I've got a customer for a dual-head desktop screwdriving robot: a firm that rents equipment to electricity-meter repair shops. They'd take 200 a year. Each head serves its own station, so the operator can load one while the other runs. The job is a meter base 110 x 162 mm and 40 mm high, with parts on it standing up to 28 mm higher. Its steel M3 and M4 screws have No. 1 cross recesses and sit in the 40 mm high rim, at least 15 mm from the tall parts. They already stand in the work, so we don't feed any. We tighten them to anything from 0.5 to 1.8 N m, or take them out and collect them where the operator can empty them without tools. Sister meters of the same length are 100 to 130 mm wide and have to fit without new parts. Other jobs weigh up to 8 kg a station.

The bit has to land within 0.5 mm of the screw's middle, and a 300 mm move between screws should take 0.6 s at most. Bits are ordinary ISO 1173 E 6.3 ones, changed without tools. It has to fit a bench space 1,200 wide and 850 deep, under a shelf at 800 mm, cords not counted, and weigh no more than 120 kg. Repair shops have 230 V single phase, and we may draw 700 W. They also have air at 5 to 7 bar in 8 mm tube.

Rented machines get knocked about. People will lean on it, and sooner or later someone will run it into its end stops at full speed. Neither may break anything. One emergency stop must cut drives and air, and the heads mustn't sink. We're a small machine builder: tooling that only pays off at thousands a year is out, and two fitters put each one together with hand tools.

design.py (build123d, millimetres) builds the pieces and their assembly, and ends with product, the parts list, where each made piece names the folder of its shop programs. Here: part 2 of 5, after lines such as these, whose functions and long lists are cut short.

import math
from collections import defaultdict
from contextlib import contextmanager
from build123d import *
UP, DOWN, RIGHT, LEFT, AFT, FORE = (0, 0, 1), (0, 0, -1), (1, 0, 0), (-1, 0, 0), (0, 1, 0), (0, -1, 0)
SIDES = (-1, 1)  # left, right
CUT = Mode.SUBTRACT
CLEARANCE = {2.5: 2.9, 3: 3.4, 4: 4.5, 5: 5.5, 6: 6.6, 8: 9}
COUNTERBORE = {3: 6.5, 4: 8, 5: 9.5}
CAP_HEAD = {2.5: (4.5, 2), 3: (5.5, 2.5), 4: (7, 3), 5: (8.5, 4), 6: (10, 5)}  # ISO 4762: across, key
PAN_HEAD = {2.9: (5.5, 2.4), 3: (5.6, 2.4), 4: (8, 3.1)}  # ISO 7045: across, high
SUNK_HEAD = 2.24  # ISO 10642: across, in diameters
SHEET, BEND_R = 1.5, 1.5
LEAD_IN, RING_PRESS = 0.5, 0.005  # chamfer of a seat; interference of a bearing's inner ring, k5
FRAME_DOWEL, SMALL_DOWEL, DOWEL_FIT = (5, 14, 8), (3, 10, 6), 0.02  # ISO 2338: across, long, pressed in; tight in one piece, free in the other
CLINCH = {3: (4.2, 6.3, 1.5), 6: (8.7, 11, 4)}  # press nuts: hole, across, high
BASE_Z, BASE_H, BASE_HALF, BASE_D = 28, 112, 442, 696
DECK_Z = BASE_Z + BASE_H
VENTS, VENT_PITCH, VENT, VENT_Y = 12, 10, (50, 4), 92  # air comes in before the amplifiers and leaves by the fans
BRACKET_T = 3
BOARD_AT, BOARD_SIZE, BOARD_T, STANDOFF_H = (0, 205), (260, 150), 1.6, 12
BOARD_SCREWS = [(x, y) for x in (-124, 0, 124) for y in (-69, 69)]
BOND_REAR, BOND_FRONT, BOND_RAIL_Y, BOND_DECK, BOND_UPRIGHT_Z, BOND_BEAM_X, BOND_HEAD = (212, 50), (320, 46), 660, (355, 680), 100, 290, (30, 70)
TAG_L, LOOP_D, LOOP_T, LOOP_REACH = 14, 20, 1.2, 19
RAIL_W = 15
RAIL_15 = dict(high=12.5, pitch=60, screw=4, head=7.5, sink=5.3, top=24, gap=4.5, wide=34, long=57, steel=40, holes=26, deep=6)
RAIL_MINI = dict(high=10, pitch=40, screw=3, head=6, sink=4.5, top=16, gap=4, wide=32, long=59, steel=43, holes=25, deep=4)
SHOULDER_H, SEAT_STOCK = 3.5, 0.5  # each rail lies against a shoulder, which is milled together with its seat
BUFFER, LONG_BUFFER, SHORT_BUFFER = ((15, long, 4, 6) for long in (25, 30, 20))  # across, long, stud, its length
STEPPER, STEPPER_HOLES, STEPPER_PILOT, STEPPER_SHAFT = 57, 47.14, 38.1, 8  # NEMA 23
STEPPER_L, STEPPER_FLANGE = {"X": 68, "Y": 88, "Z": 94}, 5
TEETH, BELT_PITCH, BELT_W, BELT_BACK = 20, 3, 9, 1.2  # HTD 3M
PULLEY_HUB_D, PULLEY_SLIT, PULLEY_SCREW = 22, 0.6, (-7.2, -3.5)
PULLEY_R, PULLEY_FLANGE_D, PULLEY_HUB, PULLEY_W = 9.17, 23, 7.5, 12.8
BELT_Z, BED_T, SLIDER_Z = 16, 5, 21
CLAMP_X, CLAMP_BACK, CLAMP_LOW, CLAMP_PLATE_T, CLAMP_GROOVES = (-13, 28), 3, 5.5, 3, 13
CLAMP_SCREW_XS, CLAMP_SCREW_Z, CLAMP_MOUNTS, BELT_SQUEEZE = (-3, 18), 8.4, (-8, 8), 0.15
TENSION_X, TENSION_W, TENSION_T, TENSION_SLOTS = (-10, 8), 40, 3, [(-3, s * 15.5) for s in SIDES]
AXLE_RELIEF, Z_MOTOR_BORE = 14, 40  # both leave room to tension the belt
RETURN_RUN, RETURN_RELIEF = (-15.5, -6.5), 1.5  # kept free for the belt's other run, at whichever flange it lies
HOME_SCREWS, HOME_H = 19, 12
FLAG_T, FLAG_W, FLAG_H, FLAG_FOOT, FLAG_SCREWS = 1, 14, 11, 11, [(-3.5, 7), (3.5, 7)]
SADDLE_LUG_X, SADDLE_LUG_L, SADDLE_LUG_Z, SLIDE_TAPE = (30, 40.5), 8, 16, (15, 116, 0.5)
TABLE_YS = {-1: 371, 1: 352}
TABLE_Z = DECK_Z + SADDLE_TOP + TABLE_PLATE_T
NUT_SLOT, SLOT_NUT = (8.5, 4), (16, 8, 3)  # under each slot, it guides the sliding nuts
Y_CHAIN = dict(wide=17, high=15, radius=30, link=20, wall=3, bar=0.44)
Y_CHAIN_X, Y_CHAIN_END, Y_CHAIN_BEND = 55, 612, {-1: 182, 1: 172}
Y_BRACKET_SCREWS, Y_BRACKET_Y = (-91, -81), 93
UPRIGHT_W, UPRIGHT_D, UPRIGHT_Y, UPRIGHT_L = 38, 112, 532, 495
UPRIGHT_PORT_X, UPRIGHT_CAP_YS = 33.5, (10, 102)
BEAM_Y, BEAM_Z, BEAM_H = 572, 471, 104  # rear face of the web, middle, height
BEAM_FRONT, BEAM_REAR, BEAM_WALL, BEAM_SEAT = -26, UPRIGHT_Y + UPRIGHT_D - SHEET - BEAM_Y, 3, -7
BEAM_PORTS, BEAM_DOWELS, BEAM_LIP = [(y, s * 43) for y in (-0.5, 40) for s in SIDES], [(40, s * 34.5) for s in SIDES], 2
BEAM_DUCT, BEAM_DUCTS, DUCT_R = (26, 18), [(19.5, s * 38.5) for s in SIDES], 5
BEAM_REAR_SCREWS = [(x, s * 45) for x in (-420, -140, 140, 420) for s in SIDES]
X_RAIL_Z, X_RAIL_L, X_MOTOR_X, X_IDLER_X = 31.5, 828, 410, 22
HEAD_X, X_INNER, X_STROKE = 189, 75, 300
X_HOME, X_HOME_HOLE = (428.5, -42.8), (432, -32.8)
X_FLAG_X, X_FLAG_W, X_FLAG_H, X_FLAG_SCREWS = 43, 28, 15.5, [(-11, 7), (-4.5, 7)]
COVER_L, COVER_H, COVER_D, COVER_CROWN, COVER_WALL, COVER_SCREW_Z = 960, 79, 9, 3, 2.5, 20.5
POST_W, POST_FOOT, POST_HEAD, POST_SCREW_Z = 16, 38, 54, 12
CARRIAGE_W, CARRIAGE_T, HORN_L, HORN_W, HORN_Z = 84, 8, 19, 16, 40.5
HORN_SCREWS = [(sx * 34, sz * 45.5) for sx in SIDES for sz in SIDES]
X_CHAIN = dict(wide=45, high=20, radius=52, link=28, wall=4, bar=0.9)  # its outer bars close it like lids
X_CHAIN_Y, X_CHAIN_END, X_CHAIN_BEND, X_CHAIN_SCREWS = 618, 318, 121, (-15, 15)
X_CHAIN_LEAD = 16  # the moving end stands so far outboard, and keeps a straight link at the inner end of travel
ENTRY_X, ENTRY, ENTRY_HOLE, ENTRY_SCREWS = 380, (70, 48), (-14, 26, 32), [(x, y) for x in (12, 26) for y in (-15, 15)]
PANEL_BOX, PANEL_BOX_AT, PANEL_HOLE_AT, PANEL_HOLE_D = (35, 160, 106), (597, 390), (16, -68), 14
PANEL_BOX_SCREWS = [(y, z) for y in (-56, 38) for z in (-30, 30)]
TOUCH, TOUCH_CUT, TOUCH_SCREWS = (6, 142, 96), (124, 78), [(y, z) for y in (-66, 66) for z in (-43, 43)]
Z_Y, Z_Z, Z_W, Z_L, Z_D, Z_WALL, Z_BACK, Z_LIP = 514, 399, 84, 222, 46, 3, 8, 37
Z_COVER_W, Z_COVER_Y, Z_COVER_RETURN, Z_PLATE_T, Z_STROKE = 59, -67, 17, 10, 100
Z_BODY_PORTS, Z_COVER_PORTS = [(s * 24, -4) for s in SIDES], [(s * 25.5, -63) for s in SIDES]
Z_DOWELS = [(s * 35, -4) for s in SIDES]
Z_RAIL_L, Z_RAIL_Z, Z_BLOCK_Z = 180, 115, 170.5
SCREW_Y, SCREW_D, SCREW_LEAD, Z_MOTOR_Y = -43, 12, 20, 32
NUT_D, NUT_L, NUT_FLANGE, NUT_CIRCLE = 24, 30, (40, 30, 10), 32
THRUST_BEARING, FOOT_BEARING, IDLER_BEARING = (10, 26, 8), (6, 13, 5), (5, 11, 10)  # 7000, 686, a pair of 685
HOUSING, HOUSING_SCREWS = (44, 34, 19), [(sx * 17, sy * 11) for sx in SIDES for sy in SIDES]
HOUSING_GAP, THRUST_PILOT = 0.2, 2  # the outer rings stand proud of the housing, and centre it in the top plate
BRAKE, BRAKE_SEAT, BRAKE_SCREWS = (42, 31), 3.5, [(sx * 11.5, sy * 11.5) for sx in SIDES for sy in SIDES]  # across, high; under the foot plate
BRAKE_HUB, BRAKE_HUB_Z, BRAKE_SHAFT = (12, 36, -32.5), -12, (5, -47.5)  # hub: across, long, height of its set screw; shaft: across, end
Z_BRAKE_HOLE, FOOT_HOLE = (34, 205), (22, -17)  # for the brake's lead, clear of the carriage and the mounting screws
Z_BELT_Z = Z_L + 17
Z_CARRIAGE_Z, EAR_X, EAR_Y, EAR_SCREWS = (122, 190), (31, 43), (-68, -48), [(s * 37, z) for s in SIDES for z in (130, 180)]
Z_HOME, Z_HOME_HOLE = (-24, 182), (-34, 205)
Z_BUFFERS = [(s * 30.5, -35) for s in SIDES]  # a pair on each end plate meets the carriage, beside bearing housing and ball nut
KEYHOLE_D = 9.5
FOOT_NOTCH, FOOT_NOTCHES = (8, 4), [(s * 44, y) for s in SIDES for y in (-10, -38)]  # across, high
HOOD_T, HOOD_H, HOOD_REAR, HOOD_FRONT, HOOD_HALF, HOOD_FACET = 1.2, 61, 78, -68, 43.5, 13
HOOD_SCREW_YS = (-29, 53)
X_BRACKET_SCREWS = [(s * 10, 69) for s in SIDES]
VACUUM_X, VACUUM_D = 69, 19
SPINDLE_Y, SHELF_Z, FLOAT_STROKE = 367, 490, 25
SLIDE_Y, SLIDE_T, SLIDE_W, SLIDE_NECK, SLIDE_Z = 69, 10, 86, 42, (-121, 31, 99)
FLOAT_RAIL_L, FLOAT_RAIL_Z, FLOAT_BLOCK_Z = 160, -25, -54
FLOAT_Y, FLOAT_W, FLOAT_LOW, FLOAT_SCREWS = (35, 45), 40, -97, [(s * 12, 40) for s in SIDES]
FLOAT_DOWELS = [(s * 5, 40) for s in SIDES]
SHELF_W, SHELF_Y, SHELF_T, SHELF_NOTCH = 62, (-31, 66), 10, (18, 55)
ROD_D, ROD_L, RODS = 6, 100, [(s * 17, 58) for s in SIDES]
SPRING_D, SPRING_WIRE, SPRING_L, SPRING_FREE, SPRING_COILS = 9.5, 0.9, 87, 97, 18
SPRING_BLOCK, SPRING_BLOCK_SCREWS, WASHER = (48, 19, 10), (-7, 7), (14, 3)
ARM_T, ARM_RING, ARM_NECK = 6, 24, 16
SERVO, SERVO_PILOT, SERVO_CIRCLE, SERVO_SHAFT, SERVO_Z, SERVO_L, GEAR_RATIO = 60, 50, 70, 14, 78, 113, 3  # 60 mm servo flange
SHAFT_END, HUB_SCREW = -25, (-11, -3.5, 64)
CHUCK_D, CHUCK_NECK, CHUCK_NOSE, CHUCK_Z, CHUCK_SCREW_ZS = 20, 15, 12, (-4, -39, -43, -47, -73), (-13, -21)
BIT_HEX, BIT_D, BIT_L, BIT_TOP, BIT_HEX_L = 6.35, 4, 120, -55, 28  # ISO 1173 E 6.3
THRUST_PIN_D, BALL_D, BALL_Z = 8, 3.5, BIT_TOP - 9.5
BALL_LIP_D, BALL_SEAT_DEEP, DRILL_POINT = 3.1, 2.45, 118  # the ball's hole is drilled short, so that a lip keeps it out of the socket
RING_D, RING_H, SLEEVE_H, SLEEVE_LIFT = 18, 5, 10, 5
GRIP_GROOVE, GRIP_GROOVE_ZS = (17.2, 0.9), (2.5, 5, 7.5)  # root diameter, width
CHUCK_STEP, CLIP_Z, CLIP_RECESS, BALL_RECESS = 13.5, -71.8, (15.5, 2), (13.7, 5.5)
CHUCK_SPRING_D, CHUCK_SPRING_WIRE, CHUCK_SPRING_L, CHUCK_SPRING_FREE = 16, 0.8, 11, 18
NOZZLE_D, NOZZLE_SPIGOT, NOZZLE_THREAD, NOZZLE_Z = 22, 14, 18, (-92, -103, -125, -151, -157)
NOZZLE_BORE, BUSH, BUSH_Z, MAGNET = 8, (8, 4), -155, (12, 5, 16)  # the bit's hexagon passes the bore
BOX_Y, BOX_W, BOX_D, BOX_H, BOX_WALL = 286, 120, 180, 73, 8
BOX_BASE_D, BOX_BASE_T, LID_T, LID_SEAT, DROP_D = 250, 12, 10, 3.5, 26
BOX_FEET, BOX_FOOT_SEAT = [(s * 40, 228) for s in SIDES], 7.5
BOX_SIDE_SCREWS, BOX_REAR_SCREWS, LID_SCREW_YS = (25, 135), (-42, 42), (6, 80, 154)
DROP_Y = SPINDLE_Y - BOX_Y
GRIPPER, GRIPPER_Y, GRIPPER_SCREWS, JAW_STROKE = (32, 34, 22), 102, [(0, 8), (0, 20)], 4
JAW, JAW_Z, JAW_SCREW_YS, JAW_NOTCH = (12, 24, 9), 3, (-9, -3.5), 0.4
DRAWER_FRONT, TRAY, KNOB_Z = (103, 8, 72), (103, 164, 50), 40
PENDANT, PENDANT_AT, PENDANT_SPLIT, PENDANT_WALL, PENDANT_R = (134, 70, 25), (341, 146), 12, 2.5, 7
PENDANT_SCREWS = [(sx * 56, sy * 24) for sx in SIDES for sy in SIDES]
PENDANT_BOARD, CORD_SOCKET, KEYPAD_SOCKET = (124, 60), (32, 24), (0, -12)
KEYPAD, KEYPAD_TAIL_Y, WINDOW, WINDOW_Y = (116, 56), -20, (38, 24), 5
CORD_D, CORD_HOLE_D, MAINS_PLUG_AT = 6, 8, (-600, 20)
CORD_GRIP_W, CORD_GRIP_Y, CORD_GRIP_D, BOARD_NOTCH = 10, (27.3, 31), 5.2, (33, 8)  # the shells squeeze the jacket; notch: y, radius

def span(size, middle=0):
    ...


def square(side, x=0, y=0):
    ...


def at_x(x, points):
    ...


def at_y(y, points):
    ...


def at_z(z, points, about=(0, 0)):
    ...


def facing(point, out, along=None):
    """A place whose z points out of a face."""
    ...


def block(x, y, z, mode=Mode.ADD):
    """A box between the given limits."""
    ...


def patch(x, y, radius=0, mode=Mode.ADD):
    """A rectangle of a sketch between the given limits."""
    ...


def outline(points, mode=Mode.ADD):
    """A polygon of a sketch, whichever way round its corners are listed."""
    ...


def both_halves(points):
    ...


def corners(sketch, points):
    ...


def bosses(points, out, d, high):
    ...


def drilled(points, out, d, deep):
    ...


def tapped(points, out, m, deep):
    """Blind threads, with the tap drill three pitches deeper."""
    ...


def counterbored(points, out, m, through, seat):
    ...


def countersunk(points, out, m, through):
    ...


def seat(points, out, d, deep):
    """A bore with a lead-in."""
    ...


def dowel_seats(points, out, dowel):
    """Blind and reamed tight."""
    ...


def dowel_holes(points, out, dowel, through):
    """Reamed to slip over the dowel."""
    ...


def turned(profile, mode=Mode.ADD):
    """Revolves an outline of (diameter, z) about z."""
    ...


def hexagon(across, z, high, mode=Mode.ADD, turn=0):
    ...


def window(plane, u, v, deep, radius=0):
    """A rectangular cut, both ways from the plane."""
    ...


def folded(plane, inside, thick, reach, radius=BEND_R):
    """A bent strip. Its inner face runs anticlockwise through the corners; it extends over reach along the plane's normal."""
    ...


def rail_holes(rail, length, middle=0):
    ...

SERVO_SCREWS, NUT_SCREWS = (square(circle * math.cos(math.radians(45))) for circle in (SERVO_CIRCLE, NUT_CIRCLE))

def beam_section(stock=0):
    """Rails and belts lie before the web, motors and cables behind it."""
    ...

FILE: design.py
def make_beam():
    top, chain_y = BEAM_H / 2, X_CHAIN_Y - BEAM_Y
    with BuildPart() as beam:
        extrude(Plane.YZ * beam_section(), BASE_HALF, both=True)
        drilled([(x, BEAM_SEAT, s * X_RAIL_Z) for s in SIDES for x in rail_holes(RAIL_15, X_RAIL_L)], FORE, 4, -BEAM_SEAT)
        drilled(at_y(BEAM_REAR, BEAM_REAR_SCREWS), AFT, 3, 5)
        drilled([(s * X_IDLER_X, -BED_T, 0) for s in SIDES], FORE, AXLE_RELIEF, BED_T)
        drilled([(0, -BED_T, s * POST_SCREW_Z) for s in SIDES], FORE, CLEARANCE[4], BED_T)
        drilled([(BOND_BEAM_X, -BED_T, 0)], FORE, 4, BED_T)
        for s in SIDES:
            tapped(at_x(s * BASE_HALF, BEAM_PORTS), (s, 0, 0), 6, 16)
            dowel_seats(at_x(s * BASE_HALF, BEAM_DOWELS), (s, 0, 0), FRAME_DOWEL)
            tapped([(x, BEAM_SEAT - SHOULDER_H, X_HOME[1]) for x in span(HOME_SCREWS, s * X_HOME[0])], FORE, 3, 3.8)
            drilled([(s * X_HOME_HOLE[0], BEAM_SEAT, X_HOME_HOLE[1])], FORE, CLEARANCE[5], -BEAM_SEAT)
            drilled([(s * X_MOTOR_X, -BED_T, 0)], FORE, STEPPER_PILOT + 0.1, BED_T)
            drilled(at_y(BEAM_SEAT, square(STEPPER_HOLES, s * X_MOTOR_X)), FORE, 4, -BEAM_SEAT)
            drilled([(s * (X_IDLER_X - u), -BED_T, v) for u, v in TENSION_SLOTS], FORE, 4, BED_T)
            drilled([(s * X_CHAIN_END, chain_y + y, top) for y in X_CHAIN_SCREWS], UP, 3, BEAM_WALL)
            drilled([(s * (ENTRY_X + x), chain_y + y, top) for x, y in ENTRY_SCREWS], UP, 3, BEAM_WALL)
            window(Plane.XY.offset(top), span(ENTRY_HOLE[1] + 4, s * (ENTRY_X + ENTRY_HOLE[0])), span(ENTRY_HOLE[2] + 4, chain_y), 24, DUCT_R)
    return beam.part


def beam_cover_section():
    half = COVER_H / 2
    with BuildSketch() as section:
        for inset, mode in ((0, Mode.ADD), (COVER_WALL, CUT)):
            with BuildLine():
                ThreePointArc((inset - COVER_D, half - inset), (inset - COVER_D - COVER_CROWN, 0), (inset - COVER_D, inset - half))
                Polyline((inset - COVER_D, inset - half), (0, inset - half), (0, half - inset), (inset - COVER_D, half - inset))
            make_face(mode=mode)
        for s in SIDES:
            patch((-COVER_D - 1, 0), span(10, s * COVER_SCREW_Z))  # ribs under the screws
    return section.sketch


COVER_SCREWS = [(x, s * COVER_SCREW_Z) for x in (-BASE_HALF - UPRIGHT_PORT_X, 0, BASE_HALF + UPRIGHT_PORT_X) for s in SIDES]


def make_beam_cover():
    crown = COVER_D + COVER_CROWN
    with BuildPart() as cover:
        extrude(Plane.YZ * beam_cover_section(), COVER_L / 2, both=True)
        drilled(at_y(-crown, COVER_SCREWS), FORE, CLEARANCE[3], crown)
        drilled(at_y(-crown, COVER_SCREWS), FORE, COUNTERBORE[3], 2)
    return cover.part


def make_beam_rear_cover():
    """Closes the motor chamber"""
    with BuildPart() as cover:
        with BuildSketch(Plane.XZ):
            RectangleRounded(2 * BASE_HALF - 1, BEAM_H, 1)
            with Locations(*[(s * X_MOTOR_X, 0) for s in SIDES]), GridLocations(VENT_PITCH, 0, 5, 1):
                SlotOverall(*VENT, rotation=90, mode=CUT)
        extrude(amount=-SHEET)
        drilled(at_y(SHEET, BEAM_REAR_SCREWS), AFT, CLEARANCE[3], SHEET)
    return cover.part


def make_centre_post():
    """Holds the middle of the cover, and stops both heads"""
    front = UPRIGHT_Y - BEAM_Y
    with BuildPart() as post:
        with BuildSketch(Plane.YZ) as shape:
            patch((front, -BED_T), span(POST_FOOT))
            patch((front, front + 15), span(POST_HEAD))
            fillet(corners(shape, [(front + 15, z) for z in span(POST_FOOT)]), 3.5)
        extrude(amount=POST_W / 2, both=True)
        tapped([(0, front, s * COVER_SCREW_Z) for s in SIDES], FORE, 3, 8)
        tapped([(0, -BED_T, s * POST_SCREW_Z) for s in SIDES], AFT, 4, 9)
    return post.part


X_BUFFER_Y = HORN_L + CARRIAGE_T / 2


def make_x_carriage():
    """Four horns reach past the beam cover to the Z body."""
    back, clamp = HORN_L + CARRIAGE_T, BEAM_Y - SLIDER_Z - Z_Y
    with BuildPart() as carriage:
        block(span(CARRIAGE_W), (HORN_L, back), span(BEAM_H))
        for x, z in HORN_SCREWS:
            block(span(HORN_W, x), (0, HORN_L), (math.copysign(HORN_Z, z), math.copysign(BEAM_H / 2, z)))
        block(span(-2 * CLAMP_X[0]), (back, clamp), span(-2 * RETURN_RUN[1]))
        tapped(at_y(0, HORN_SCREWS), FORE, 5, 14)
        counterbored([p for s in SIDES for p in at_y(HORN_L, square(RAIL_15["holes"], 0, s * X_RAIL_Z))], FORE, 4, CARRIAGE_T, 4.5)
        counterbored([(x, HORN_L, 0) for x in CLAMP_MOUNTS], FORE, 3, clamp - HORN_L, 4)
        for s in SIDES:
            tapped([(s * CARRIAGE_W / 2, X_BUFFER_Y, 0)], (s, 0, 0), BUFFER[2], 8)
            drilled([(s * (X_FLAG_X + u), back, X_HOME[1] + v) for u, v in X_FLAG_SCREWS], AFT, 3, CARRIAGE_T)
    return carriage.part


def make_cable_entry_plate():
    with BuildPart() as plate:
        with BuildSketch():
            RectangleRounded(*ENTRY, 2)
            patch(span(ENTRY_HOLE[1], ENTRY_HOLE[0]), span(ENTRY_HOLE[2]), DUCT_R, CUT)
        extrude(amount=SHEET)
        drilled(at_z(SHEET, ENTRY_SCREWS), UP, CLEARANCE[3], SHEET)
    return plate.part


X_CHAIN_Z = BEAM_Z + BEAM_H / 2
X_CHAIN_PAD = X_CHAIN_Z + 2 * X_CHAIN["radius"] - Z_Z - Z_L


def make_x_chain_bracket():
    """Carries the chain's moving end behind the hood, two bend radii above the fixed end"""
    chain, wide = X_CHAIN_Y - Z_Y, span(2 * X_CHAIN_LEAD + 10)
    with BuildPart() as bracket:
        block(wide, (X_BRACKET_SCREWS[0][1] - 7, chain + X_CHAIN["wide"] / 2), (-BRACKET_T, 0))
        block(wide, span(X_CHAIN["wide"], chain), (0, X_CHAIN_PAD))
        drilled(at_z(0, X_BRACKET_SCREWS), UP, CLEARANCE[4], BRACKET_T)
        drilled([(s * X_CHAIN_LEAD, chain + y, X_CHAIN_PAD) for s in SIDES for y in X_CHAIN_SCREWS], UP, 3, X_CHAIN_PAD + BRACKET_T)
    return bracket.part


PANEL_TAB_Y, PANEL_TAB_X = PANEL_BOX[1] / 2 - SHEET, 10


def make_panel_back():
    inner = PANEL_TAB_Y - SHEET
    with BuildPart() as back:
        folded(Plane.XY, [(16, inner), (SHEET, inner), (SHEET, -inner), (16, -inner)], SHEET, span(PANEL_BOX[2] - 7))
        drilled(at_x(SHEET, PANEL_BOX_SCREWS), RIGHT, CLEARANCE[4], SHEET)
        for s in SIDES:
            drilled([(PANEL_TAB_X, s * PANEL_TAB_Y, 0)], (0, s, 0), CLINCH[3][0], SHEET)
    return back.part


def make_panel_box():
    face, top, bend = PANEL_BOX[0], PANEL_BOX[2] / 2 - SHEET, 2 * (BEND_R + SHEET)
    with BuildPart() as box:
        folded(Plane.XY, [(SHEET, -PANEL_TAB_Y), (face, -PANEL_TAB_Y), (face, PANEL_TAB_Y), (SHEET, PANEL_TAB_Y)], SHEET, span(PANEL_BOX[2] - bend - 1))
        folded(Plane.XZ, [(SHEET, -top), (face, -top), (face, top), (SHEET, top)], SHEET, span(PANEL_BOX[1] - bend - 1))
        for s in SIDES:
            block((SHEET, face - BEND_R - SHEET), (s * PANEL_TAB_Y, s * PANEL_BOX[1] / 2), span(2 * top - 0.6))  # wings close the corners
            block((SHEET, face - BEND_R - SHEET), span(2 * PANEL_TAB_Y - 0.6), (s * top, s * PANEL_BOX[2] / 2))
            drilled([(PANEL_TAB_X, s * PANEL_BOX[1] / 2, 0)], (0, s, 0), CLEARANCE[3], SHEET)
        window(Plane.YZ.offset(face), span(TOUCH_CUT[0]), span(TOUCH_CUT[1]), SHEET, 1)
        drilled(at_x(face + SHEET, TOUCH_SCREWS), RIGHT, CLEARANCE[3], SHEET)
        drilled([(*PANEL_HOLE_AT, top + SHEET)], UP, PANEL_HOLE_D, SHEET)
    return box.part


# ---------------------------------------------------------------- Z modules

Z_MOUNTS = [(x, BEAM_Z - Z_Z + z) for x, z in HORN_SCREWS]


def z_body_section(stock=0):
    with BuildSketch() as section:
        patch(span(Z_W), (-Z_D, 0), 1)
        patch(span(Z_W - 2 * Z_WALL), (Z_WALL - Z_D, -Z_BACK), mode=CUT)
        patch(span(2 * Z_LIP), (-Z_D, -Z_BACK), mode=CUT)
        patch(span(RAIL_W), (-Z_BACK - stock, 0))
        patch((-RAIL_W / 2 - 4, stock - RAIL_W / 2), (0.5 - Z_BACK - SHOULDER_H, 0))
    return section.sketch


def make_z_body():
    with BuildPart() as body:
        extrude(z_body_section(), Z_L)
        tapped(at_z(0, Z_BODY_PORTS), DOWN, 4, 12)
        tapped(at_z(Z_L, Z_BODY_PORTS), UP, 4, 12)
        dowel_seats(at_z(0, Z_DOWELS), DOWN, SMALL_DOWEL)
        dowel_seats(at_z(Z_L, Z_DOWELS), UP, SMALL_DOWEL)
        drilled([(0, -Z_BACK, z) for z in rail_holes(RAIL_MINI, Z_RAIL_L, Z_RAIL_Z)], FORE, 3, Z_BACK)
        drilled([(Z_HOME[0], -Z_BACK, z) for z in span(HOME_SCREWS, Z_HOME[1])], FORE, 3, Z_BACK)
        drilled(at_y(-Z_BACK, [*Z_MOUNTS, Z_HOME_HOLE, Z_BRAKE_HOLE]), FORE, CLEARANCE[5], Z_BACK)
        drilled(at_y(-Z_D, Z_MOUNTS), FORE, KEYHOLE_D, Z_WALL)
    return body.part


def z_cover_section():
    with BuildSketch() as section:
        patch(span(Z_COVER_W), (Z_COVER_Y, Z_COVER_Y + Z_COVER_RETURN))
        fillet(section.vertices().group_by(Axis.Y)[0], 2)
        patch(span(Z_COVER_W - 4), (Z_COVER_Y + 2, 0), mode=CUT)
        for x, y in Z_COVER_PORTS:
            patch(span(6, x), span(6, y))
    return section.sketch


def make_z_cover():
    with BuildPart() as cover:
        extrude(z_cover_section(), Z_L)
        tapped(at_z(0, Z_COVER_PORTS), DOWN, 3, 8)
        tapped(at_z(Z_L, Z_COVER_PORTS), UP, 3, 8)
    return cover.part


def make_z_foot_plate():
    with BuildPart() as plate:
        with BuildSketch() as shape:
            outline(both_halves([(Z_W / 2, 0), (Z_W / 2, -Z_D - 0.5), (Z_COVER_W / 2 + 0.5, -Z_D - 0.5), (Z_COVER_W / 2 + 0.5, Z_COVER_Y - 0.5)]))
            fillet(shape.vertices(), 3.5)
        extrude(amount=-Z_PLATE_T)
        counterbored(at_z(-Z_PLATE_T, Z_COVER_PORTS), DOWN, 3, Z_PLATE_T, 4)
        drilled(at_z(-Z_PLATE_T, Z_BODY_PORTS), DOWN, CLEARANCE[4], Z_PLATE_T)
        seat([(0, SCREW_Y, 0)], UP, FOOT_BEARING[1], FOOT_BEARING[2] + 0.5)  # H7: the outer ring floats
        drilled([(0, SCREW_Y, 0)], UP, 10.5, Z_PLATE_T)
        drilled(at_z(0, Z_BUFFERS), UP, 4, Z_PLATE_T)
        drilled(at_z(0, BRAKE_SCREWS, (0, SCREW_Y)), UP, 3, Z_PLATE_T)
        drilled([(*FOOT_HOLE, 0)], UP, CLEARANCE[5], Z_PLATE_T)
        drilled(at_z(-Z_PLATE_T, FOOT_NOTCHES), DOWN, *FOOT_NOTCH)
        dowel_holes(at_z(0, Z_DOWELS), UP, SMALL_DOWEL, Z_PLATE_T)
    return plate.part


HOOD_PLAN = both_halves([(HOOD_HALF - HOOD_FACET, HOOD_FRONT), (HOOD_HALF, HOOD_FRONT + HOOD_FACET), (HOOD_HALF, HOOD_REAR)])


def make_z_top_plate():
    """Carries the motor, the screw's fixed bearings and the hood"""
    with BuildPart() as plate:
        with BuildSketch() as shape:
            outline(HOOD_PLAN)
            fillet(shape.vertices(), 3)
        extrude(amount=Z_PLATE_T)
        seat([(0, Z_MOTOR_Y, 0)], DOWN, Z_MOTOR_BORE, Z_PLATE_T)
        drilled(at_z(Z_PLATE_T, [*X_BRACKET_SCREWS, *Z_BUFFERS, *both_halves([BOND_HEAD])]), UP, 4, Z_PLATE_T)
        drilled([(0, SCREW_Y, Z_PLATE_T)], UP, 22, Z_PLATE_T)
        seat([(0, SCREW_Y, 0)], DOWN, THRUST_BEARING[1], THRUST_PILOT)
        dowel_holes(at_z(0, Z_DOWELS), DOWN, SMALL_DOWEL, Z_PLATE_T)
        drilled([*at_z(Z_PLATE_T, [*Z_BODY_PORTS, *square(STEPPER_HOLES, 0, Z_MOTOR_Y)]), *at_z(Z_PLATE_T, HOUSING_SCREWS, (0, SCREW_Y))], UP, CLEARANCE[4], Z_PLATE_T)
        drilled(at_z(Z_PLATE_T, Z_COVER_PORTS), UP, CLEARANCE[3], Z_PLATE_T)
        for s in SIDES:
            tapped([(s * HOOD_HALF, y, Z_PLATE_T / 2) for y in HOOD_SCREW_YS], (s, 0, 0), 3, 8)
    return plate.part


def make_bearing_housing():
    """The top plate clamps both outer rings in it"""
    with BuildPart() as housing:
        with BuildSketch():
            RectangleRounded(*HOUSING[:2], 3)
        extrude(amount=-HOUSING[2])
        seat([(0, 0, 0)], UP, THRUST_BEARING[1], 2 * THRUST_BEARING[2] - THRUST_PILOT - HOUSING_GAP)
        drilled([(0, 0, 0)], UP, 22, HOUSING[2])
        tapped(at_z(0, HOUSING_SCREWS), UP, 4, 12)
    return housing.part


def make_z_carriage():
    """Holds the ball nut; its ears come out on both sides of the cover."""
    back, nose, neck = -Z_BACK - RAIL_MINI["top"], SCREW_Y - 17, Z_LIP - 1
    low, high = Z_CARRIAGE_Z
    with BuildPart() as carriage:
        with BuildSketch(Plane.XY.offset(low)):
            outline(both_halves([(neck, back), (neck, EAR_Y[1]), (EAR_X[1], EAR_Y[1]), (EAR_X[1], EAR_Y[0]), (EAR_X[0], EAR_Y[0]),
                                 (EAR_X[0], -Z_D + 2), (NUT_FLANGE[0] / 2 + 1, -Z_D + 2), (NUT_FLANGE[0] / 2 + 1, nose)]))
        extrude(amount=high - low)
        seat([(0, SCREW_Y, low)], DOWN, NUT_D, NUT_L + 0.5)
        drilled([(0, SCREW_Y, low)], DOWN, SCREW_D + 2, high - low)
        tapped(at_z(low, NUT_SCREWS, (0, SCREW_Y)), DOWN, 4, 8)
        counterbored(at_y(nose, square(RAIL_MINI["holes"], 0, Z_BLOCK_Z)), FORE, 3, back - nose, 4.5)
        tapped(at_y(EAR_Y[0], EAR_SCREWS), FORE, 5, 11)
        tapped([(Z_HOME[0] - v, back, Z_HOME[1] + u) for u, v in FLAG_SCREWS], AFT, 3, 6)
    return carriage.part


def make_hood_wall():
    with BuildPart() as wall:
        folded(Plane.XY, [*HOOD_PLAN[3:], *HOOD_PLAN[:3]], HOOD_T, (0, HOOD_H - HOOD_T))
        for s in SIDES:
            drilled([(s * (HOOD_HALF + HOOD_T), y, Z_PLATE_T / 2) for y in HOOD_SCREW_YS], (s, 0, 0), CLEARANCE[3], HOOD_T)
        fillet(wall.edges().filter_by(Axis.X).group_by(Axis.Y)[-1].group_by(Axis.Z)[-1], BEND_R)
    return wall.part


def make_hood_top():
    """Top and rear in one, welded to the wall all round."""
    top, wide = HOOD_H - HOOD_T, 2 * (HOOD_HALF + HOOD_T)
    with BuildPart() as lid:
        folded(Plane.YZ, [(HOOD_REAR, 0), (HOOD_REAR, top), (HOOD_FRONT - HOOD_T, top)], HOOD_T, span(wide))
        chamfer(lid.edges().filter_by(Axis.Z).group_by(Axis.Y)[0], HOOD_FACET + HOOD_T * (1 - math.tan(math.radians(22.5))))
    return lid.part


def make_filter_clip():
    """Grips the vacuum filter and gathers the servo's leads beside the hood."""
    centre = VACUUM_X - HOOD_HALF - HOOD_T
    with BuildPart() as clip:
        with BuildSketch(Plane.XZ):
            patch((0, centre - 6), span(28), 2)
            with Locations((centre, 0)):
                Circle(VACUUM_D / 2 + 2.5)
                Circle(VACUUM_D / 2, mode=CUT)
            patch((centre, centre + VACUUM_D), span(VACUUM_D - 1.2), mode=CUT)
            with Locations((7, -8), (7, 8)):
                Circle(CORD_D / 2 + 0.75, mode=CUT)
        extrude(amount=6, both=True)
        counterbored([(centre, 0, 0)], RIGHT, 3, centre, centre - 3)
    return clip.part


# ---------------------------------------------------------------- heads

SLIDE_SCREWS = [(x, Z_Z + z - SHELF_Z) for x, z in EAR_SCREWS]


def make_slide_plate():
    low, step, top = SLIDE_Z
    with BuildPart() as plate:
        with BuildSketch(Plane.XZ) as shape:
            outline(both_halves([(SLIDE_NECK / 2, low), (SLIDE_NECK / 2, step), (SLIDE_W / 2, step), (SLIDE_W / 2, top)]))
            fillet(corners(shape, [(x, step) for x in span(SLIDE_NECK)]), 8)
            chamfer(corners(shape, [(x, low) for x in span(SLIDE_NECK)]), 6)
            chamfer(corners(shape, [(x, z) for x in span(SLIDE_W) for z in (step, top)]), 3)
        extrude(amount=-SLIDE_T)
        counterbored(at_y(0, SLIDE_SCREWS), FORE, 5, SLIDE_T, 5.5)
        drilled([(0, 0, z) for z in rail_holes(RAIL_15, FLOAT_RAIL_L, FLOAT_RAIL_Z)], FORE, 4, SLIDE_T)
        counterbored([(x, SLIDE_T, SPRING_L + SPRING_BLOCK[2] / 2) for x in SPRING_BLOCK_SCREWS], AFT, 4, SLIDE_T, 5)
    return plate.part


def make_spring_block():
    wide, deep, high = SPRING_BLOCK
    with BuildPart() as abutment:
        block(span(wide), (-deep, 0), (0, high))
        chamfer(abutment.edges().filter_by(Axis.Z).group_by(Axis.Y)[0], 2)
        seat(at_z(high, RODS, (0, -SLIDE_Y)), UP, ROD_D + 0.5, high)
        tapped([(x, 0, high / 2) for x in SPRING_BLOCK_SCREWS], AFT, 4, 9)
    return abutment.part


def make_stop_washer():
    with BuildPart() as washer:
        turned([(ROD_D + 0.5, 0), (WASHER[0], 0), (WASHER[0], WASHER[1]), (ROD_D + 0.5, WASHER[1])])
    return washer.part


def tube(outer, inner, high):
    with BuildPart() as ring:
        turned([(inner, 0), (outer, 0), (outer, high), (inner, high)])
    return ring.part


def make_float_spring():
    return tube(SPRING_D, SPRING_D - 2 * SPRING_WIRE, SPRING_L)


def make_float_plate():
    with BuildPart() as plate:
        block(span(FLOAT_W), FLOAT_Y, (FLOAT_LOW, -SHELF_T))
        counterbored(at_y(FLOAT_Y[0], square(RAIL_15["holes"], 0, FLOAT_BLOCK_Z)), FORE, 4, FLOAT_Y[1] - FLOAT_Y[0], 5)
        tapped(at_z(-SHELF_T, FLOAT_SCREWS), UP, 4, 12)
        tapped(at_z(FLOAT_LOW, FLOAT_SCREWS), DOWN, 4, 9)
        dowel_seats(at_z(-SHELF_T, FLOAT_DOWELS), UP, SMALL_DOWEL)
        dowel_seats(at_z(FLOAT_LOW, FLOAT_DOWELS), DOWN, SMALL_DOWEL)
    return plate.part

def make_shelf():
    with BuildPart() as shelf:
        with BuildSketch() as shape:
            patch(span(SHELF_W), SHELF_Y)
            chamfer(shape.vertices(), 3)
            patch(span(SHELF_NOTCH[0]), (SHELF_NOTCH[1], SHELF_Y[1] + 5), 3.5, CUT)
        extrude(amount=-SHELF_T)
        seat([(0, 0, 0)], UP, SERVO_PILOT, SHELF_T)
        drilled(at_z(0, RODS), UP, 5, SHELF_T)
        counterbored(at_z(-SHELF_T, SERVO_SCREWS), DOWN, 5, SHELF_T, 5.5)
        counterbored(at_z(0, FLOAT_SCREWS), UP, 4, SHELF_T, 5)
        dowel_holes(at_z(-SHELF_T, FLOAT_DOWELS), DOWN, SMALL_DOWEL, SHELF_T)
    return shelf.part


def make_guide_arm():
    with BuildPart() as arm:
        with BuildSketch() as shape:
            Circle(ARM_RING / 2)
            patch(span(ARM_NECK), (0, FLOAT_Y[1]))
            patch(span(FLOAT_W), (FLOAT_Y[0] - 2, FLOAT_Y[1]))
            fillet(corners(shape, [(x, y) for x in span(ARM_NECK) for y in (ARM_NECK / 2, FLOAT_Y[0] - 2)]), 7)
        extrude(amount=-ARM_T)
        seat([(0, 0, -ARM_T)], DOWN, NOZZLE_SPIGOT + 0.1, ARM_T)
        drilled(at_z(0, FLOAT_SCREWS), UP, CLEARANCE[4], ARM_T)
        dowel_holes(at_z(0, FLOAT_DOWELS), UP, SMALL_DOWEL, ARM_T)
    return arm.part


SLEEVE_STOP, BALL_HOLE_D = CHUCK_Z[4] + SLEEVE_H + SLEEVE_LIFT, BALL_D + 0.1


def make_chuck_body():
    top, taper, neck, shoulder, end = CHUCK_Z
    with BuildPart() as chuck:
        turned([(0, top), (CHUCK_D - 1, top), (CHUCK_D, top - 0.5), (CHUCK_D, taper), (CHUCK_NECK, neck), (CHUCK_NECK, shoulder), (CHUCK_STEP, shoulder),
                (CHUCK_STEP, SLEEVE_STOP), (CHUCK_NOSE, SLEEVE_STOP), (CHUCK_NOSE, CLIP_Z + 0.9), (CHUCK_NOSE - 1, CLIP_Z + 0.9), (CHUCK_NOSE - 1, CLIP_Z),
                (CHUCK_NOSE, CLIP_Z), (CHUCK_NOSE, end + 0.3), (CHUCK_NOSE - 0.6, end), (0, end)])
        seat([(0, 0, top)], UP, SERVO_SHAFT, top - SHAFT_END)
        drilled([(0, 0, top)], UP, THRUST_PIN_D + 0.1, top - BIT_TOP)
        hexagon(BIT_HEX + 0.07, end, BIT_TOP - end, CUT)
        drilled([(0, -CHUCK_D / 2, z) for z in CHUCK_SCREW_ZS], FORE, 4, CHUCK_D / 2)
        drilled([(0, -CHUCK_NOSE / 2, BALL_Z)], FORE, BALL_LIP_D, CHUCK_NOSE / 2)
        drilled([(0, -CHUCK_NOSE / 2, BALL_Z)], FORE, BALL_HOLE_D, BALL_SEAT_DEEP)
        with Locations(facing((0, BALL_SEAT_DEEP - CHUCK_NOSE / 2, BALL_Z), AFT)):
            Cone(BALL_HOLE_D / 2, 0, BALL_HOLE_D / 2 / math.tan(math.radians(DRILL_POINT / 2)), align=(Align.CENTER, Align.CENTER, Align.MIN), mode=CUT)
    return chuck.part


def make_chuck_ring():
    return tube(RING_D, CHUCK_STEP + 0.1, RING_H)


def make_chuck_spring():
    return tube(CHUCK_SPRING_D, CHUCK_SPRING_D - 2 * CHUCK_SPRING_WIRE, CHUCK_SPRING_L)


def make_chuck_sleeve():
    """Holds the ball in the bit's groove; lifted, its recess lets the ball out."""
    bore = CHUCK_NOSE + 0.1
    with BuildPart() as sleeve:
        turned([(CLIP_RECESS[0], 0), (RING_D - 1, 0), (RING_D, 0.5), (RING_D, SLEEVE_H), (bore, SLEEVE_H), (bore, BALL_RECESS[1]), BALL_RECESS, (BALL_RECESS[0], CLIP_RECESS[1]), CLIP_RECESS])
        for low, high in (span(GRIP_GROOVE[1], z) for z in GRIP_GROOVE_ZS):
            turned([(GRIP_GROOVE[0], low), (RING_D, low), (RING_D, high), (GRIP_GROOVE[0], high)], CUT)
    return sleeve.part


NOZZLE_END, MAGNET_Z = NOZZLE_Z[2] - 8, BUSH_Z + BUSH[1]


def make_nozzle_body():
    """M14 x 1 through the guide arm, M18 x 1 for the tip."""
    top, shoulder, seam = NOZZLE_Z[:3]
    with BuildPart() as body:
        turned([(0, top), (NOZZLE_SPIGOT - 1.4, top), (NOZZLE_SPIGOT, top - 0.7), (NOZZLE_SPIGOT, shoulder), (NOZZLE_D - 1, shoulder), (NOZZLE_D, shoulder - 0.5),
                (NOZZLE_D, seam + 0.3), (NOZZLE_D - 0.6, seam), (NOZZLE_THREAD - 1.6, seam), (NOZZLE_THREAD - 1.6, seam - 2), (NOZZLE_THREAD, seam - 2),
                (NOZZLE_THREAD, NOZZLE_END + 0.7), (NOZZLE_THREAD - 1.4, NOZZLE_END), (0, NOZZLE_END)])
        drilled([(0, 0, top)], UP, NOZZLE_BORE, top - NOZZLE_END)
    return body.part


def make_nozzle_tip():
    """Unscrews by hand with its bush and magnet; the bit then comes out through the body."""
    seam, cone, end = NOZZLE_Z[2:]
    with BuildPart() as tip:
        turned([(0, seam), (NOZZLE_D - 0.6, seam), (NOZZLE_D, seam - 0.3), (NOZZLE_D, cone), (2 * BIT_D, end), (0, end)])
        drilled([(0, 0, seam)], UP, NOZZLE_THREAD, seam - NOZZLE_END + 0.5)
        drilled([(0, 0, seam)], UP, NOZZLE_THREAD - 1, seam - NOZZLE_END + 3)
        drilled([(0, 0, seam)], UP, MAGNET[0] + 0.1, seam - MAGNET_Z)
        seat([(0, 0, MAGNET_Z)], UP, *BUSH)
        drilled([(0, 0, seam)], UP, BIT_D + 0.3, seam - end)
    return tip.part


# ---------------------------------------------------------------- screw boxes

BOX_WALL_X, BOX_REAR_Y = (BOX_W - BOX_WALL) / 2, BOX_D - BOX_WALL / 2
BOX_WALL_SCREWS = [*[(s * BOX_WALL_X, y) for s in SIDES for y in BOX_SIDE_SCREWS], *[(x, BOX_REAR_Y) for x in BOX_REAR_SCREWS]]
LID_SCREWS = [*[(s * BOX_WALL_X, y) for s in SIDES for y in LID_SCREW_YS], *[(x, BOX_REAR_Y) for x in BOX_REAR_SCREWS]]


def make_box_base():
    with BuildPart() as base:
        block(span(BOX_W), (0, BOX_BASE_D), (0, BOX_BASE_T))
        countersunk(at_z(0, BOX_WALL_SCREWS), DOWN, 3, BOX_BASE_T)
        counterbored(at_z(BOX_BASE_T, BOX_FEET), UP, 5, BOX_BASE_T, BOX_FOOT_SEAT)
    return base.part


def make_box_side():
    with BuildPart() as wall:
        block(span(BOX_WALL), (0, BOX_D), (0, BOX_H))
        tapped([(0, y, 0) for y in BOX_SIDE_SCREWS], DOWN, 3, 11)
        tapped([(0, y, BOX_H) for y in LID_SCREW_YS], UP, 3, 11)
    return wall.part


def make_box_rear():
    with BuildPart() as wall:
        block(span(BOX_W - 2 * BOX_WALL), span(BOX_WALL), (0, BOX_H))
        tapped([(x, 0, 0) for x in BOX_REAR_SCREWS], DOWN, 3, 11)
        tapped([(x, 0, BOX_H) for x in BOX_REAR_SCREWS], UP, 3, 11)
    return wall.part


def make_box_lid():
    with BuildPart() as lid:
        block(span(BOX_W), (0, BOX_D), (-LID_T, 0))
        drilled([(0, DROP_Y, 0)], UP, DROP_D, LID_T)
        counterbored(at_z(0, LID_SCREWS), UP, 3, LID_T, LID_SEAT)
        drilled(at_z(0, GRIPPER_SCREWS, (0, GRIPPER_Y)), UP, CLEARANCE[3], LID_T)
    return lid.part


def make_gripper_jaw():
    """Its notch closes on the shank of an M3 or M4 screw, under its head. Turned over, it is the other jaw."""
    wide, long, high = JAW
    with BuildPart() as jaw:
        with BuildSketch():
            patch((0, wide), (-long - 1, -0.5))
            with Locations((JAW_NOTCH - 2, DROP_Y - GRIPPER_Y)):
                Circle(2, mode=CUT)
        extrude(amount=high / 2, both=True)
        drilled([(wide / 2, y, high / 2) for y in JAW_SCREW_YS], UP, 2.5, high)
    return jaw.part


def make_drawer_front():
    wide, thick, high = DRAWER_FRONT
    with BuildPart() as front:
        block(span(wide), (0, thick), (0, high))
        window(Plane.XZ, span(wide - 2 * BOX_WALL), (BOX_WALL, high + BOX_WALL), 2, 3.5)
        drilled([(0, 0, KNOB_Z)], FORE, CLEARANCE[4], thick)
    return front.part


def make_drawer_tray():
    """Catches the screws. Its sides run close under the lid and keep it level"""
    wide, long, high = TRAY
    t, side = FLAG_T, DRAWER_FRONT[2]
    with BuildPart() as tray:
        folded(Plane.YZ, [(t, high), (t, t), (long - t, t), (long - t, high / 2)], t, span(wide - 4 * t - 1), t)
        folded(Plane.XZ, [(t - wide / 2, side), (t - wide / 2, t), (wide / 2 - t, t), (wide / 2 - t, side)], t, span(long - 4 * t - 1, -long / 2), t)
        drilled([(0, 0, KNOB_Z)], FORE, CLEARANCE[4], t)
    return tray.part


# ---------------------------------------------------------------- pendant and boards


def pendant_shell(z0, z1):
    """The part of the hollow case between two heights."""
    long, wide, high = PENDANT
    with BuildPart() as shell:
        with BuildSketch():
            RectangleRounded(long, wide, PENDANT_R)
        extrude(amount=high)
        fillet(shell.edges().filter_by(Axis.Z, reverse=True), 3)
        window(Plane.XY.offset(high / 2), span(long - 2 * PENDANT_WALL), span(wide - 2 * PENDANT_WALL), high / 2 - PENDANT_WALL, PENDANT_R - PENDANT_WALL)
        block(span(CORD_GRIP_W), CORD_GRIP_Y, (1, high - 1))
        drilled([(0, CORD_GRIP_Y[1], PENDANT_SPLIT)], AFT, CORD_GRIP_D, CORD_GRIP_Y[1] - CORD_GRIP_Y[0])
        block(span(long), span(wide), (z0, z1), Mode.INTERSECT)
    return shell.part


PENDANT_BOARD_Z = 6


def make_pendant_bottom():
    with BuildPart() as shell:
        add(pendant_shell(0, PENDANT_SPLIT))
        bosses(at_z(1, PENDANT_SCREWS), UP, 10, PENDANT_BOARD_Z - 1)
        counterbored(at_z(0, PENDANT_SCREWS), DOWN, 3, PENDANT_BOARD_Z, 3)
        drilled([(0, PENDANT[1] / 2, PENDANT_SPLIT)], AFT, CORD_HOLE_D, PENDANT_WALL)
    return shell.part


def make_pendant_top():
    board_top = PENDANT_BOARD_Z + BOARD_T
    with BuildPart() as shell:
        add(pendant_shell(PENDANT_SPLIT, PENDANT[2]))
        bosses(at_z(board_top, PENDANT_SCREWS), UP, 7, PENDANT[2] - 1 - board_top)
        drilled(at_z(board_top, PENDANT_SCREWS), DOWN, 2.3, 13)
        window(Plane.XY.offset(PENDANT[2]), span(KEYPAD[0] + 0.6), span(KEYPAD[1] + 0.6), 0.5, 3)
        window(Plane.XY.offset(PENDANT[2]), span(WINDOW[0]), span(WINDOW[1], WINDOW_Y), PENDANT_WALL, 1)
        window(Plane.XY.offset(PENDANT[2]), span(24), span(3, KEYPAD_TAIL_Y), PENDANT_WALL, 1)  # for the keypad's tail
        drilled([(0, PENDANT[1] / 2, PENDANT_SPLIT)], AFT, CORD_HOLE_D, PENDANT_WALL)
    return shell.part


def board(size, holes, notch=None):
    with BuildPart() as laminate:
        with BuildSketch():
            RectangleRounded(*size, 3)
            if notch:
                with Locations((0, notch[0])):
                    Circle(notch[1], mode=CUT)
        extrude(amount=BOARD_T)
        drilled(at_z(BOARD_T, holes), UP, 3.2, BOARD_T)
    return laminate.part


def make_pendant_board():
    return board(PENDANT_BOARD, PENDANT_SCREWS, BOARD_NOTCH)


def make_controller_board():
    return board(BOARD_SIZE, BOARD_SCREWS)


# ---------------------------------------------------------------- standard parts


def shank(m, long):
    return [(m, 0.12 * m - long), (0.76 * m, -long), (0, -long)]


def make_cap_screw(m, long):
    head, key = CAP_HEAD[m]
    with BuildPart() as screw:
        turned([(0, m), (head - 0.2 * m, m), (head, 0.9 * m), (head, 0), (m, 0), *shank(m, long)])
        hexagon(key, 0.45 * m, m, CUT)
    return screw.part


def sunk_heads(points, out, d):
    """Cross-head screws of a bought unit, each in its recess."""
    drilled(points, out, d + 0.8, d / 3)
    bosses([Vector(p) - Vector(out) * (d / 3) for p in points], out, d, d / 4)
    with Locations(*[facing(p, out) for p in points]):
        Box(0.6 * d, d / 8, d / 2, mode=CUT)
        Box(d / 8, 0.6 * d, d / 2, mode=CUT)


def make_pan_screw(m, long):
    head, high = PAN_HEAD[m]
    with BuildPart() as screw:
        turned([(0, high), (head, high), (head, 0), (m, 0), *shank(m, long)])
        fillet(screw.edges().group_by(Axis.Z)[-1], 0.58 * high)
        block(span(m), span(m / 5), (high / 2, high), CUT)
        block(span(m / 5), span(m), (high / 2, high), CUT)
    return screw.part


def make_sunk_screw(m, long):
    with BuildPart() as screw:
        turned([(0, 0), (SUNK_HEAD * m, 0), (m, (1 - SUNK_HEAD) * m / 2), *shank(m, long)])
        hexagon((m + 1) / 2, -0.44 * m, m, CUT)
    return screw.part


def make_set_screw(m, long):
    with BuildPart() as screw:
        turned([(0, 0), (m, 0), *shank(m, long)])
        hexagon(m / 2, -long / 2, m, CUT)
    return screw.part


def make_shoulder_screw():
    with BuildPart() as screw:
        turned([(0, 4.5), (9, 4.5), (10, 4), (10, 0), (ROD_D, 0), (ROD_D, -ROD_L), (5, -ROD_L), *shank(5, ROD_L + 9.5)])
        hexagon(3, 2, 3, CUT)
    return screw.part


def make_nut(m, across, high):
    with BuildPart() as nut:
        hexagon(across, 0, high)
        drilled([(0, 0, high)], UP, m, high)
    return nut.part


def make_round_nut(m, d, high):
    with BuildPart() as nut:
        turned([(m, 0), (d, 0), (d, high - 0.5), (d - 1, high), (m, high)])
        with Locations((0, 0, high / 2)), PolarLocations(d / 2, 4):
            Box(1.6, 2.5, high, mode=CUT)
    return nut.part


def make_clinch_nut(m):
    hole, across, high = CLINCH[m]
    with BuildPart() as nut:
        turned([(m, high), (across, high), (across, 0), (hole, 0), (hole, -0.9), (m, -0.9)])
    return nut.part


def make_slot_nut():
    long, wide, high = SLOT_NUT
    with BuildPart() as nut:
        block(span(long), span(wide), (0, high))
        drilled([(0, 0, high)], UP, 3, high)
    return nut.part


def make_dowel(dowel):
    d, long, _ = dowel
    with BuildPart() as pin:
        bosses([(0, 0, 0)], UP, d, long)
        chamfer(pin.edges().filter_by(GeomType.CIRCLE), d / 10)
    return pin.part


def make_slide_tape():
    with BuildPart() as tape:
        block(span(SLIDE_TAPE[0]), span(SLIDE_TAPE[1]), (0, SLIDE_TAPE[2]))
    return tape.part


def make_bearing_ring(bearing, outer):
    bore, outside, wide = bearing
    race = bore + 0.32 * (outside - bore)
    return tube(outside, race + 0.2, wide) if outer else tube(race, bore, wide)


def make_thrust_pin():
    with BuildPart() as pin:
        bosses([(0, 0, 0)], UP, THRUST_PIN_D, SHAFT_END - BIT_TOP)
        chamfer(pin.edges().filter_by(GeomType.CIRCLE), 0.2)
    return pin.part


def make_ball():
    with BuildPart() as ball:
        Sphere(BALL_D / 2)
    return ball.part


def make_snap_ring():
    with BuildPart() as ring:
        add(tube(CHUCK_NOSE + 3, CHUCK_NOSE - 1, 0.8))
        block((0, CHUCK_NOSE), span(2), (0, 1), CUT)
    return ring.part


def make_rubber_stud(d, high, m, long):
    with BuildPart() as buffer:
        turned([(0, high), (d - 2, high), (d, high - 1), (d, 0), (m, 0), *shank(m, long)])
    return buffer.part


def make_grommet(hole, wall, bore):
    """For a wall that lies under z = 0."""
    lip, rim = 1.2, hole + 2.4
    with BuildPart() as grommet:
        turned([(bore, lip), (rim, lip), (rim, 0), (hole, 0), (hole, -wall), (rim, -wall), (rim, -wall - lip), (bore, -wall - lip)])
    return grommet.part


def make_edge_strip(size, wall):
    """Lines an oblong opening in a wall that lies under z = 0."""
    with BuildPart() as strip:
        for grown, z, high in ((2.4, -wall - 1, 1), (0, -wall, wall), (2.4, 0, 1)):
            with BuildSketch(Plane.XY.offset(z)):
                RectangleRounded(size[0] + grown, size[1] + grown, DUCT_R + grown / 2)
            extrude(amount=high)
        window(Plane.XY, span(size[0] - 2), span(size[1] - 2), wall + 1, DUCT_R - 1)
    return strip.part


def make_cable_clip():
    """Its tab lies under z = 0."""
    with BuildPart() as clip:
        with BuildSketch(Plane.YZ):
            patch((-6, LOOP_REACH), (-LOOP_T, 0))
            with Locations((LOOP_REACH, -LOOP_D / 2 - LOOP_T)):
                Circle(LOOP_D / 2 + LOOP_T)
                Circle(LOOP_D / 2, mode=CUT)
        extrude(amount=6, both=True)
        drilled([(0, 0, 0)], UP, CLEARANCE[5], LOOP_T)
    return clip.part


def make_earth_tag(m):
    with BuildPart() as tag:
        bosses([(0, 0, 0)], UP, 2 * m, 1)
        block((0, TAG_L), span(3), (0, 1))
        bosses([(TAG_L, 0, 2.2)], LEFT, 4, 6)
        drilled([(0, 0, 1)], UP, m + 0.3, 1)
    return tag.part


def make_knob():
    with BuildPart() as knob:
        turned([(0, 20), (20, 20), (20, 13), (9, 9), (9, 4), (14, 2), (14, 0), (0, 0)])
        fillet(knob.edges().group_by(Axis.Z)[-1], 4)
        drilled([(0, 0, 0)], DOWN, 4, 10)
    return knob.part


# ---------------------------------------------------------------- bought guides and drives


def rail_bar(rail, length, play, mode):
    half, high = RAIL_W / 2 + play, rail["high"]
    with BuildSketch(Plane.YZ) as section:
        outline(both_halves([(half, 0), (half, 0.5 * high), (half - 1.2, 0.6 * high), (half - 1.2, 0.7 * high), (half, 0.8 * high), (half, high + play)]))
    extrude(section.sketch, length / 2, both=True, mode=mode)


def make_rail(rail, length):
    with BuildPart() as bar:
        rail_bar(rail, length, 0, Mode.ADD)
        holes = [(x, 0, rail["high"]) for x in rail_holes(rail, length)]
        drilled(holes, UP, rail["screw"] + 0.5, rail["high"])
        drilled(holes, UP, rail["head"], rail["sink"])
    return bar.part


def make_rail_block(rail):
    with BuildPart() as runner:
        block(span(rail["steel"]), span(rail["wide"]), (rail["gap"], rail["top"]))
        block(span(rail["long"]), span(rail["wide"] - 1), (rail["gap"], rail["top"] - 0.8))
        rail_bar(rail, rail["long"], 0.08, CUT)
        drilled(at_z(rail["top"], square(rail["holes"])), UP, rail["screw"], rail["deep"])
    return runner.part


def make_stepper(long):
    """Flange on z = 0; the sockets for motor and encoder face +x."""
    with BuildPart() as motor:
        with BuildSketch():
            RectangleRounded(STEPPER, STEPPER, 4)
        extrude(amount=-STEPPER_FLANGE)
        with BuildSketch():
            Rectangle(STEPPER, STEPPER)
            with Locations(*square(STEPPER_HOLES + 10)):
                RectangleRounded(19.5, 19.5, 4.7, mode=CUT)
        extrude(amount=-long)
        bosses([(0, 0, 0)], UP, STEPPER_PILOT, 1.6)
        block((0, STEPPER / 2 + 5), span(28), (4 - long, 16 - long))
        drilled(at_z(0, square(STEPPER_HOLES)), UP, 5, STEPPER_FLANGE)
        drilled([(0, 0, 1.6)], UP, STEPPER_SHAFT + 0.1, 42)
    return motor.part


def shaft_flat(z):
    block((STEPPER_SHAFT / 2 - 0.5, STEPPER_SHAFT), span(STEPPER_SHAFT), z, CUT)


def make_stepper_shaft():
    with BuildPart() as shaft:
        turned([(0, 21), (STEPPER_SHAFT - 1, 21), (STEPPER_SHAFT, 20.5), (STEPPER_SHAFT, -40), (0, -40)])
        shaft_flat((2.5, 21))
    return shaft.part


def toothed_rim(bore):
    face, edge = PULLEY_W / 2 - 1.2, PULLEY_W / 2
    turned([(bore, -edge), (PULLEY_FLANGE_D, -edge), (PULLEY_FLANGE_D, -face), (2 * PULLEY_R, -face), (2 * PULLEY_R, face), (PULLEY_FLANGE_D, face), (PULLEY_FLANGE_D, edge), (bore, edge)])
    with PolarLocations(PULLEY_R - 0.3, TEETH, 180 / TEETH):
        Cylinder(0.95, 2 * face, mode=CUT)


HUB_Z = -(PULLEY_W + PULLEY_HUB + PULLEY_SLIT) / 2


def make_pulley():
    """Its slit hub is drawn shut on the shaft, and a set screw stands on the flat."""
    hub_top, screw = -PULLEY_W / 2, [(*PULLEY_SCREW, HUB_Z)]
    with BuildPart() as pulley:
        toothed_rim(STEPPER_SHAFT)
        bosses([(0, 0, hub_top)], DOWN, PULLEY_HUB_D, PULLEY_HUB)
        drilled([(0, 0, 0)], UP, STEPPER_SHAFT, PULLEY_W + PULLEY_HUB)
        drilled([(PULLEY_HUB_D / 2, 0, HUB_Z)], RIGHT, 4, PULLEY_HUB_D / 2)
        block((-PULLEY_HUB_D, 0), span(PULLEY_SLIT), (hub_top - PULLEY_HUB, hub_top), CUT)
        block((-PULLEY_HUB_D, 0), span(PULLEY_FLANGE_D), (hub_top - PULLEY_SLIT, hub_top), CUT)
        drilled(screw, AFT, 5.8, 8)
        drilled(screw, FORE, CLEARANCE[3], -PULLEY_SCREW[1])
        drilled(screw, FORE, 3, 14)
    return pulley.part


def make_idler():
    with BuildPart() as idler:
        toothed_rim(IDLER_BEARING[1])
    return idler.part


def make_belt(centres):
    """The belt's back; its teeth are left off"""
    with BuildPart() as belt:
        with BuildSketch(), Locations((centres / 2, 0)):
            SlotCenterToCenter(centres, 2 * (PULLEY_R + BELT_BACK))
            SlotCenterToCenter(centres, 2 * PULLEY_R, mode=CUT)
        extrude(amount=BELT_W / 2, both=True)
    return belt.part


JOURNAL_Z = Z_L + THRUST_PILOT - 2 * THRUST_BEARING[2]


def make_ball_screw():
    """Its ends come machined to order; the ball track is left off"""
    foot, journal, top = FOOT_BEARING[0] + RING_PRESS, THRUST_BEARING[0], Z_BELT_Z + PULLEY_W / 2 + PULLEY_HUB
    stem, end = BRAKE_SHAFT
    with BuildPart() as screw:
        turned([(0, end), (stem - 0.6, end), (stem, end + 0.3), (stem, -6), (foot, -5.5), (foot, 0), (foot + 2, 0), (foot + 2, 2), (SCREW_D, 2), (SCREW_D, JOURNAL_Z), (journal, JOURNAL_Z), (journal, Z_L + 9),
                (STEPPER_SHAFT, Z_L + 9), (STEPPER_SHAFT, top - 0.5), (STEPPER_SHAFT - 1, top), (0, top)])
        shaft_flat((top - 12, top))
        block((stem / 2 - 0.5, stem), span(stem), (end, end + 6), CUT)  # for the brake hub's set screw
    return screw.part


def make_screw_brake():
    """Hangs from z = 0, under the foot plate."""
    d, high = BRAKE
    with BuildPart() as brake:
        bosses([(0, 0, 0)], DOWN, d, high)
        drilled([(0, 0, 0)], UP, BRAKE_HUB[0] + 0.4, high)
        counterbored(at_z(-high, BRAKE_SCREWS), DOWN, 3, high, BRAKE_SEAT)
    return brake.part


def make_brake_hub():
    """Stands out under the brake, where its set screw is reached."""
    d, long, screw_z = BRAKE_HUB
    with BuildPart() as hub:
        bosses([(0, 0, 0)], DOWN, d, long)
        drilled([(0, 0, 0)], UP, BRAKE_SHAFT[0], long)
        drilled([(0, -d / 2, screw_z)], FORE, 4, d / 2)
    return hub.part


def make_ball_nut():
    d, flats, thick = NUT_FLANGE
    with BuildPart() as nut:
        turned([(SCREW_D + 0.1, -thick), (d, -thick), (d, 0), (NUT_D - 0.04, 0), (NUT_D - 0.04, NUT_L - 0.5), (NUT_D - 1, NUT_L), (SCREW_D + 0.1, NUT_L)])
        block(span(d), span(flats), (-thick, NUT_L), Mode.INTERSECT)
        drilled(at_z(0, NUT_SCREWS), UP, CLEARANCE[4], thick)
    return nut.part


def drag_chain(chain, fixed, moving, lift, screws):
    """Lies on z = 0 and bends round x = 0; fixed and moving are the x of its ends' screws, lift the height of the moving end."""
    wide, high, radius, link, wall = (chain[k] for k in ("wide", "high", "radius", "link", "wall"))
    low, top, end = high / 2, high / 2 + 2 * radius, Vector(moving + 10, lift + high / 2)
    with BuildLine() as path:
        Line((fixed + 10, low), (0, low))
        ThreePointArc((0, low), (-radius, low + radius), (0, top))
        Polyline((0, top), (moving / 3, top), end - Vector(link, 0))
    way = path.wire()
    count = round(way.length / link)
    pins = [way @ (k / count) for k in range(count + 1)]
    pins = [*(pins if pins[0].Y < pins[-1].Y else pins[::-1]), end]
    links = list(zip(pins, pins[1:]))

    def on_link(pair, along, across):
        a, b = pair
        return tuple(a + (b - a) * along + Vector(a.Y - b.Y, b.X - a.X).normalized() * across)[:2]

    marks = {s: ((0, 0.2), (gap, 0.5), (1 - gap, 0.5)) for s, gap in zip(SIDES, (0.15, 0.06))}  # a notch at each hinge
    with BuildPart() as drag:
        with BuildSketch(Plane.XZ.offset(-wide / 2), Plane.XZ.offset(wide / 2 - wall)):
            inner, outer = ([on_link(pair, t, s * high * h) for pair in links for t, h in marks[s]][1:] for s in SIDES)
            outline([*outer, *inner[::-1]])
        extrude(amount=wall, clean=False)
        with BuildSketch(Plane.XZ):
            bars = [*[(pair, s, *span(bar, 0.5), 0.3) for pair in links[1:-1] for s, bar in zip(SIDES, (0.44, chain["bar"]))], (links[0], 1, 0.15, 0.9, 0), (links[-1], -1, 0.2, 0.84, 0)]
            add([Face(Wire.make_polygon([on_link(pair, a, s * (low - 2)), on_link(pair, b, s * (low - 2)), on_link(pair, b, s * (low - sunk)), on_link(pair, a, s * (low - sunk))][::s]))
                 for pair, s, a, b, sunk in bars])
        extrude(amount=wide / 2 - wall, both=True, clean=False)
        drilled([(x, y, z + 2) for x, z in ((fixed, 0), (moving, lift)) for y in screws], UP, CLEARANCE[3], 2)
    return drag.part


def make_x_chain():
    return drag_chain(X_CHAIN, X_CHAIN_END - X_CHAIN_BEND, HEAD_X + X_CHAIN_LEAD - X_CHAIN_BEND, 2 * X_CHAIN["radius"], X_CHAIN_SCREWS)


def make_y_chain(side):
    return drag_chain(Y_CHAIN, Y_CHAIN_END - Y_CHAIN_BEND[side], TABLE_YS[side] + Y_BRACKET_Y - Y_CHAIN_BEND[side], TABLE_Z - DECK_Z, [0])


def servo_square(z, high, corner=3):
    with BuildSketch(Plane.XY.offset(z)) as flange:
        Rectangle(SERVO, SERVO)
        chamfer(flange.vertices(), corner)
    extrude(flange.sketch, high)


SERVO_FLANGE, GEAR_RING_Z, GEARBOX_PLUG_AT = 8, (12, 47), (HUB_SCREW[0], -SERVO / 2, HUB_SCREW[2])
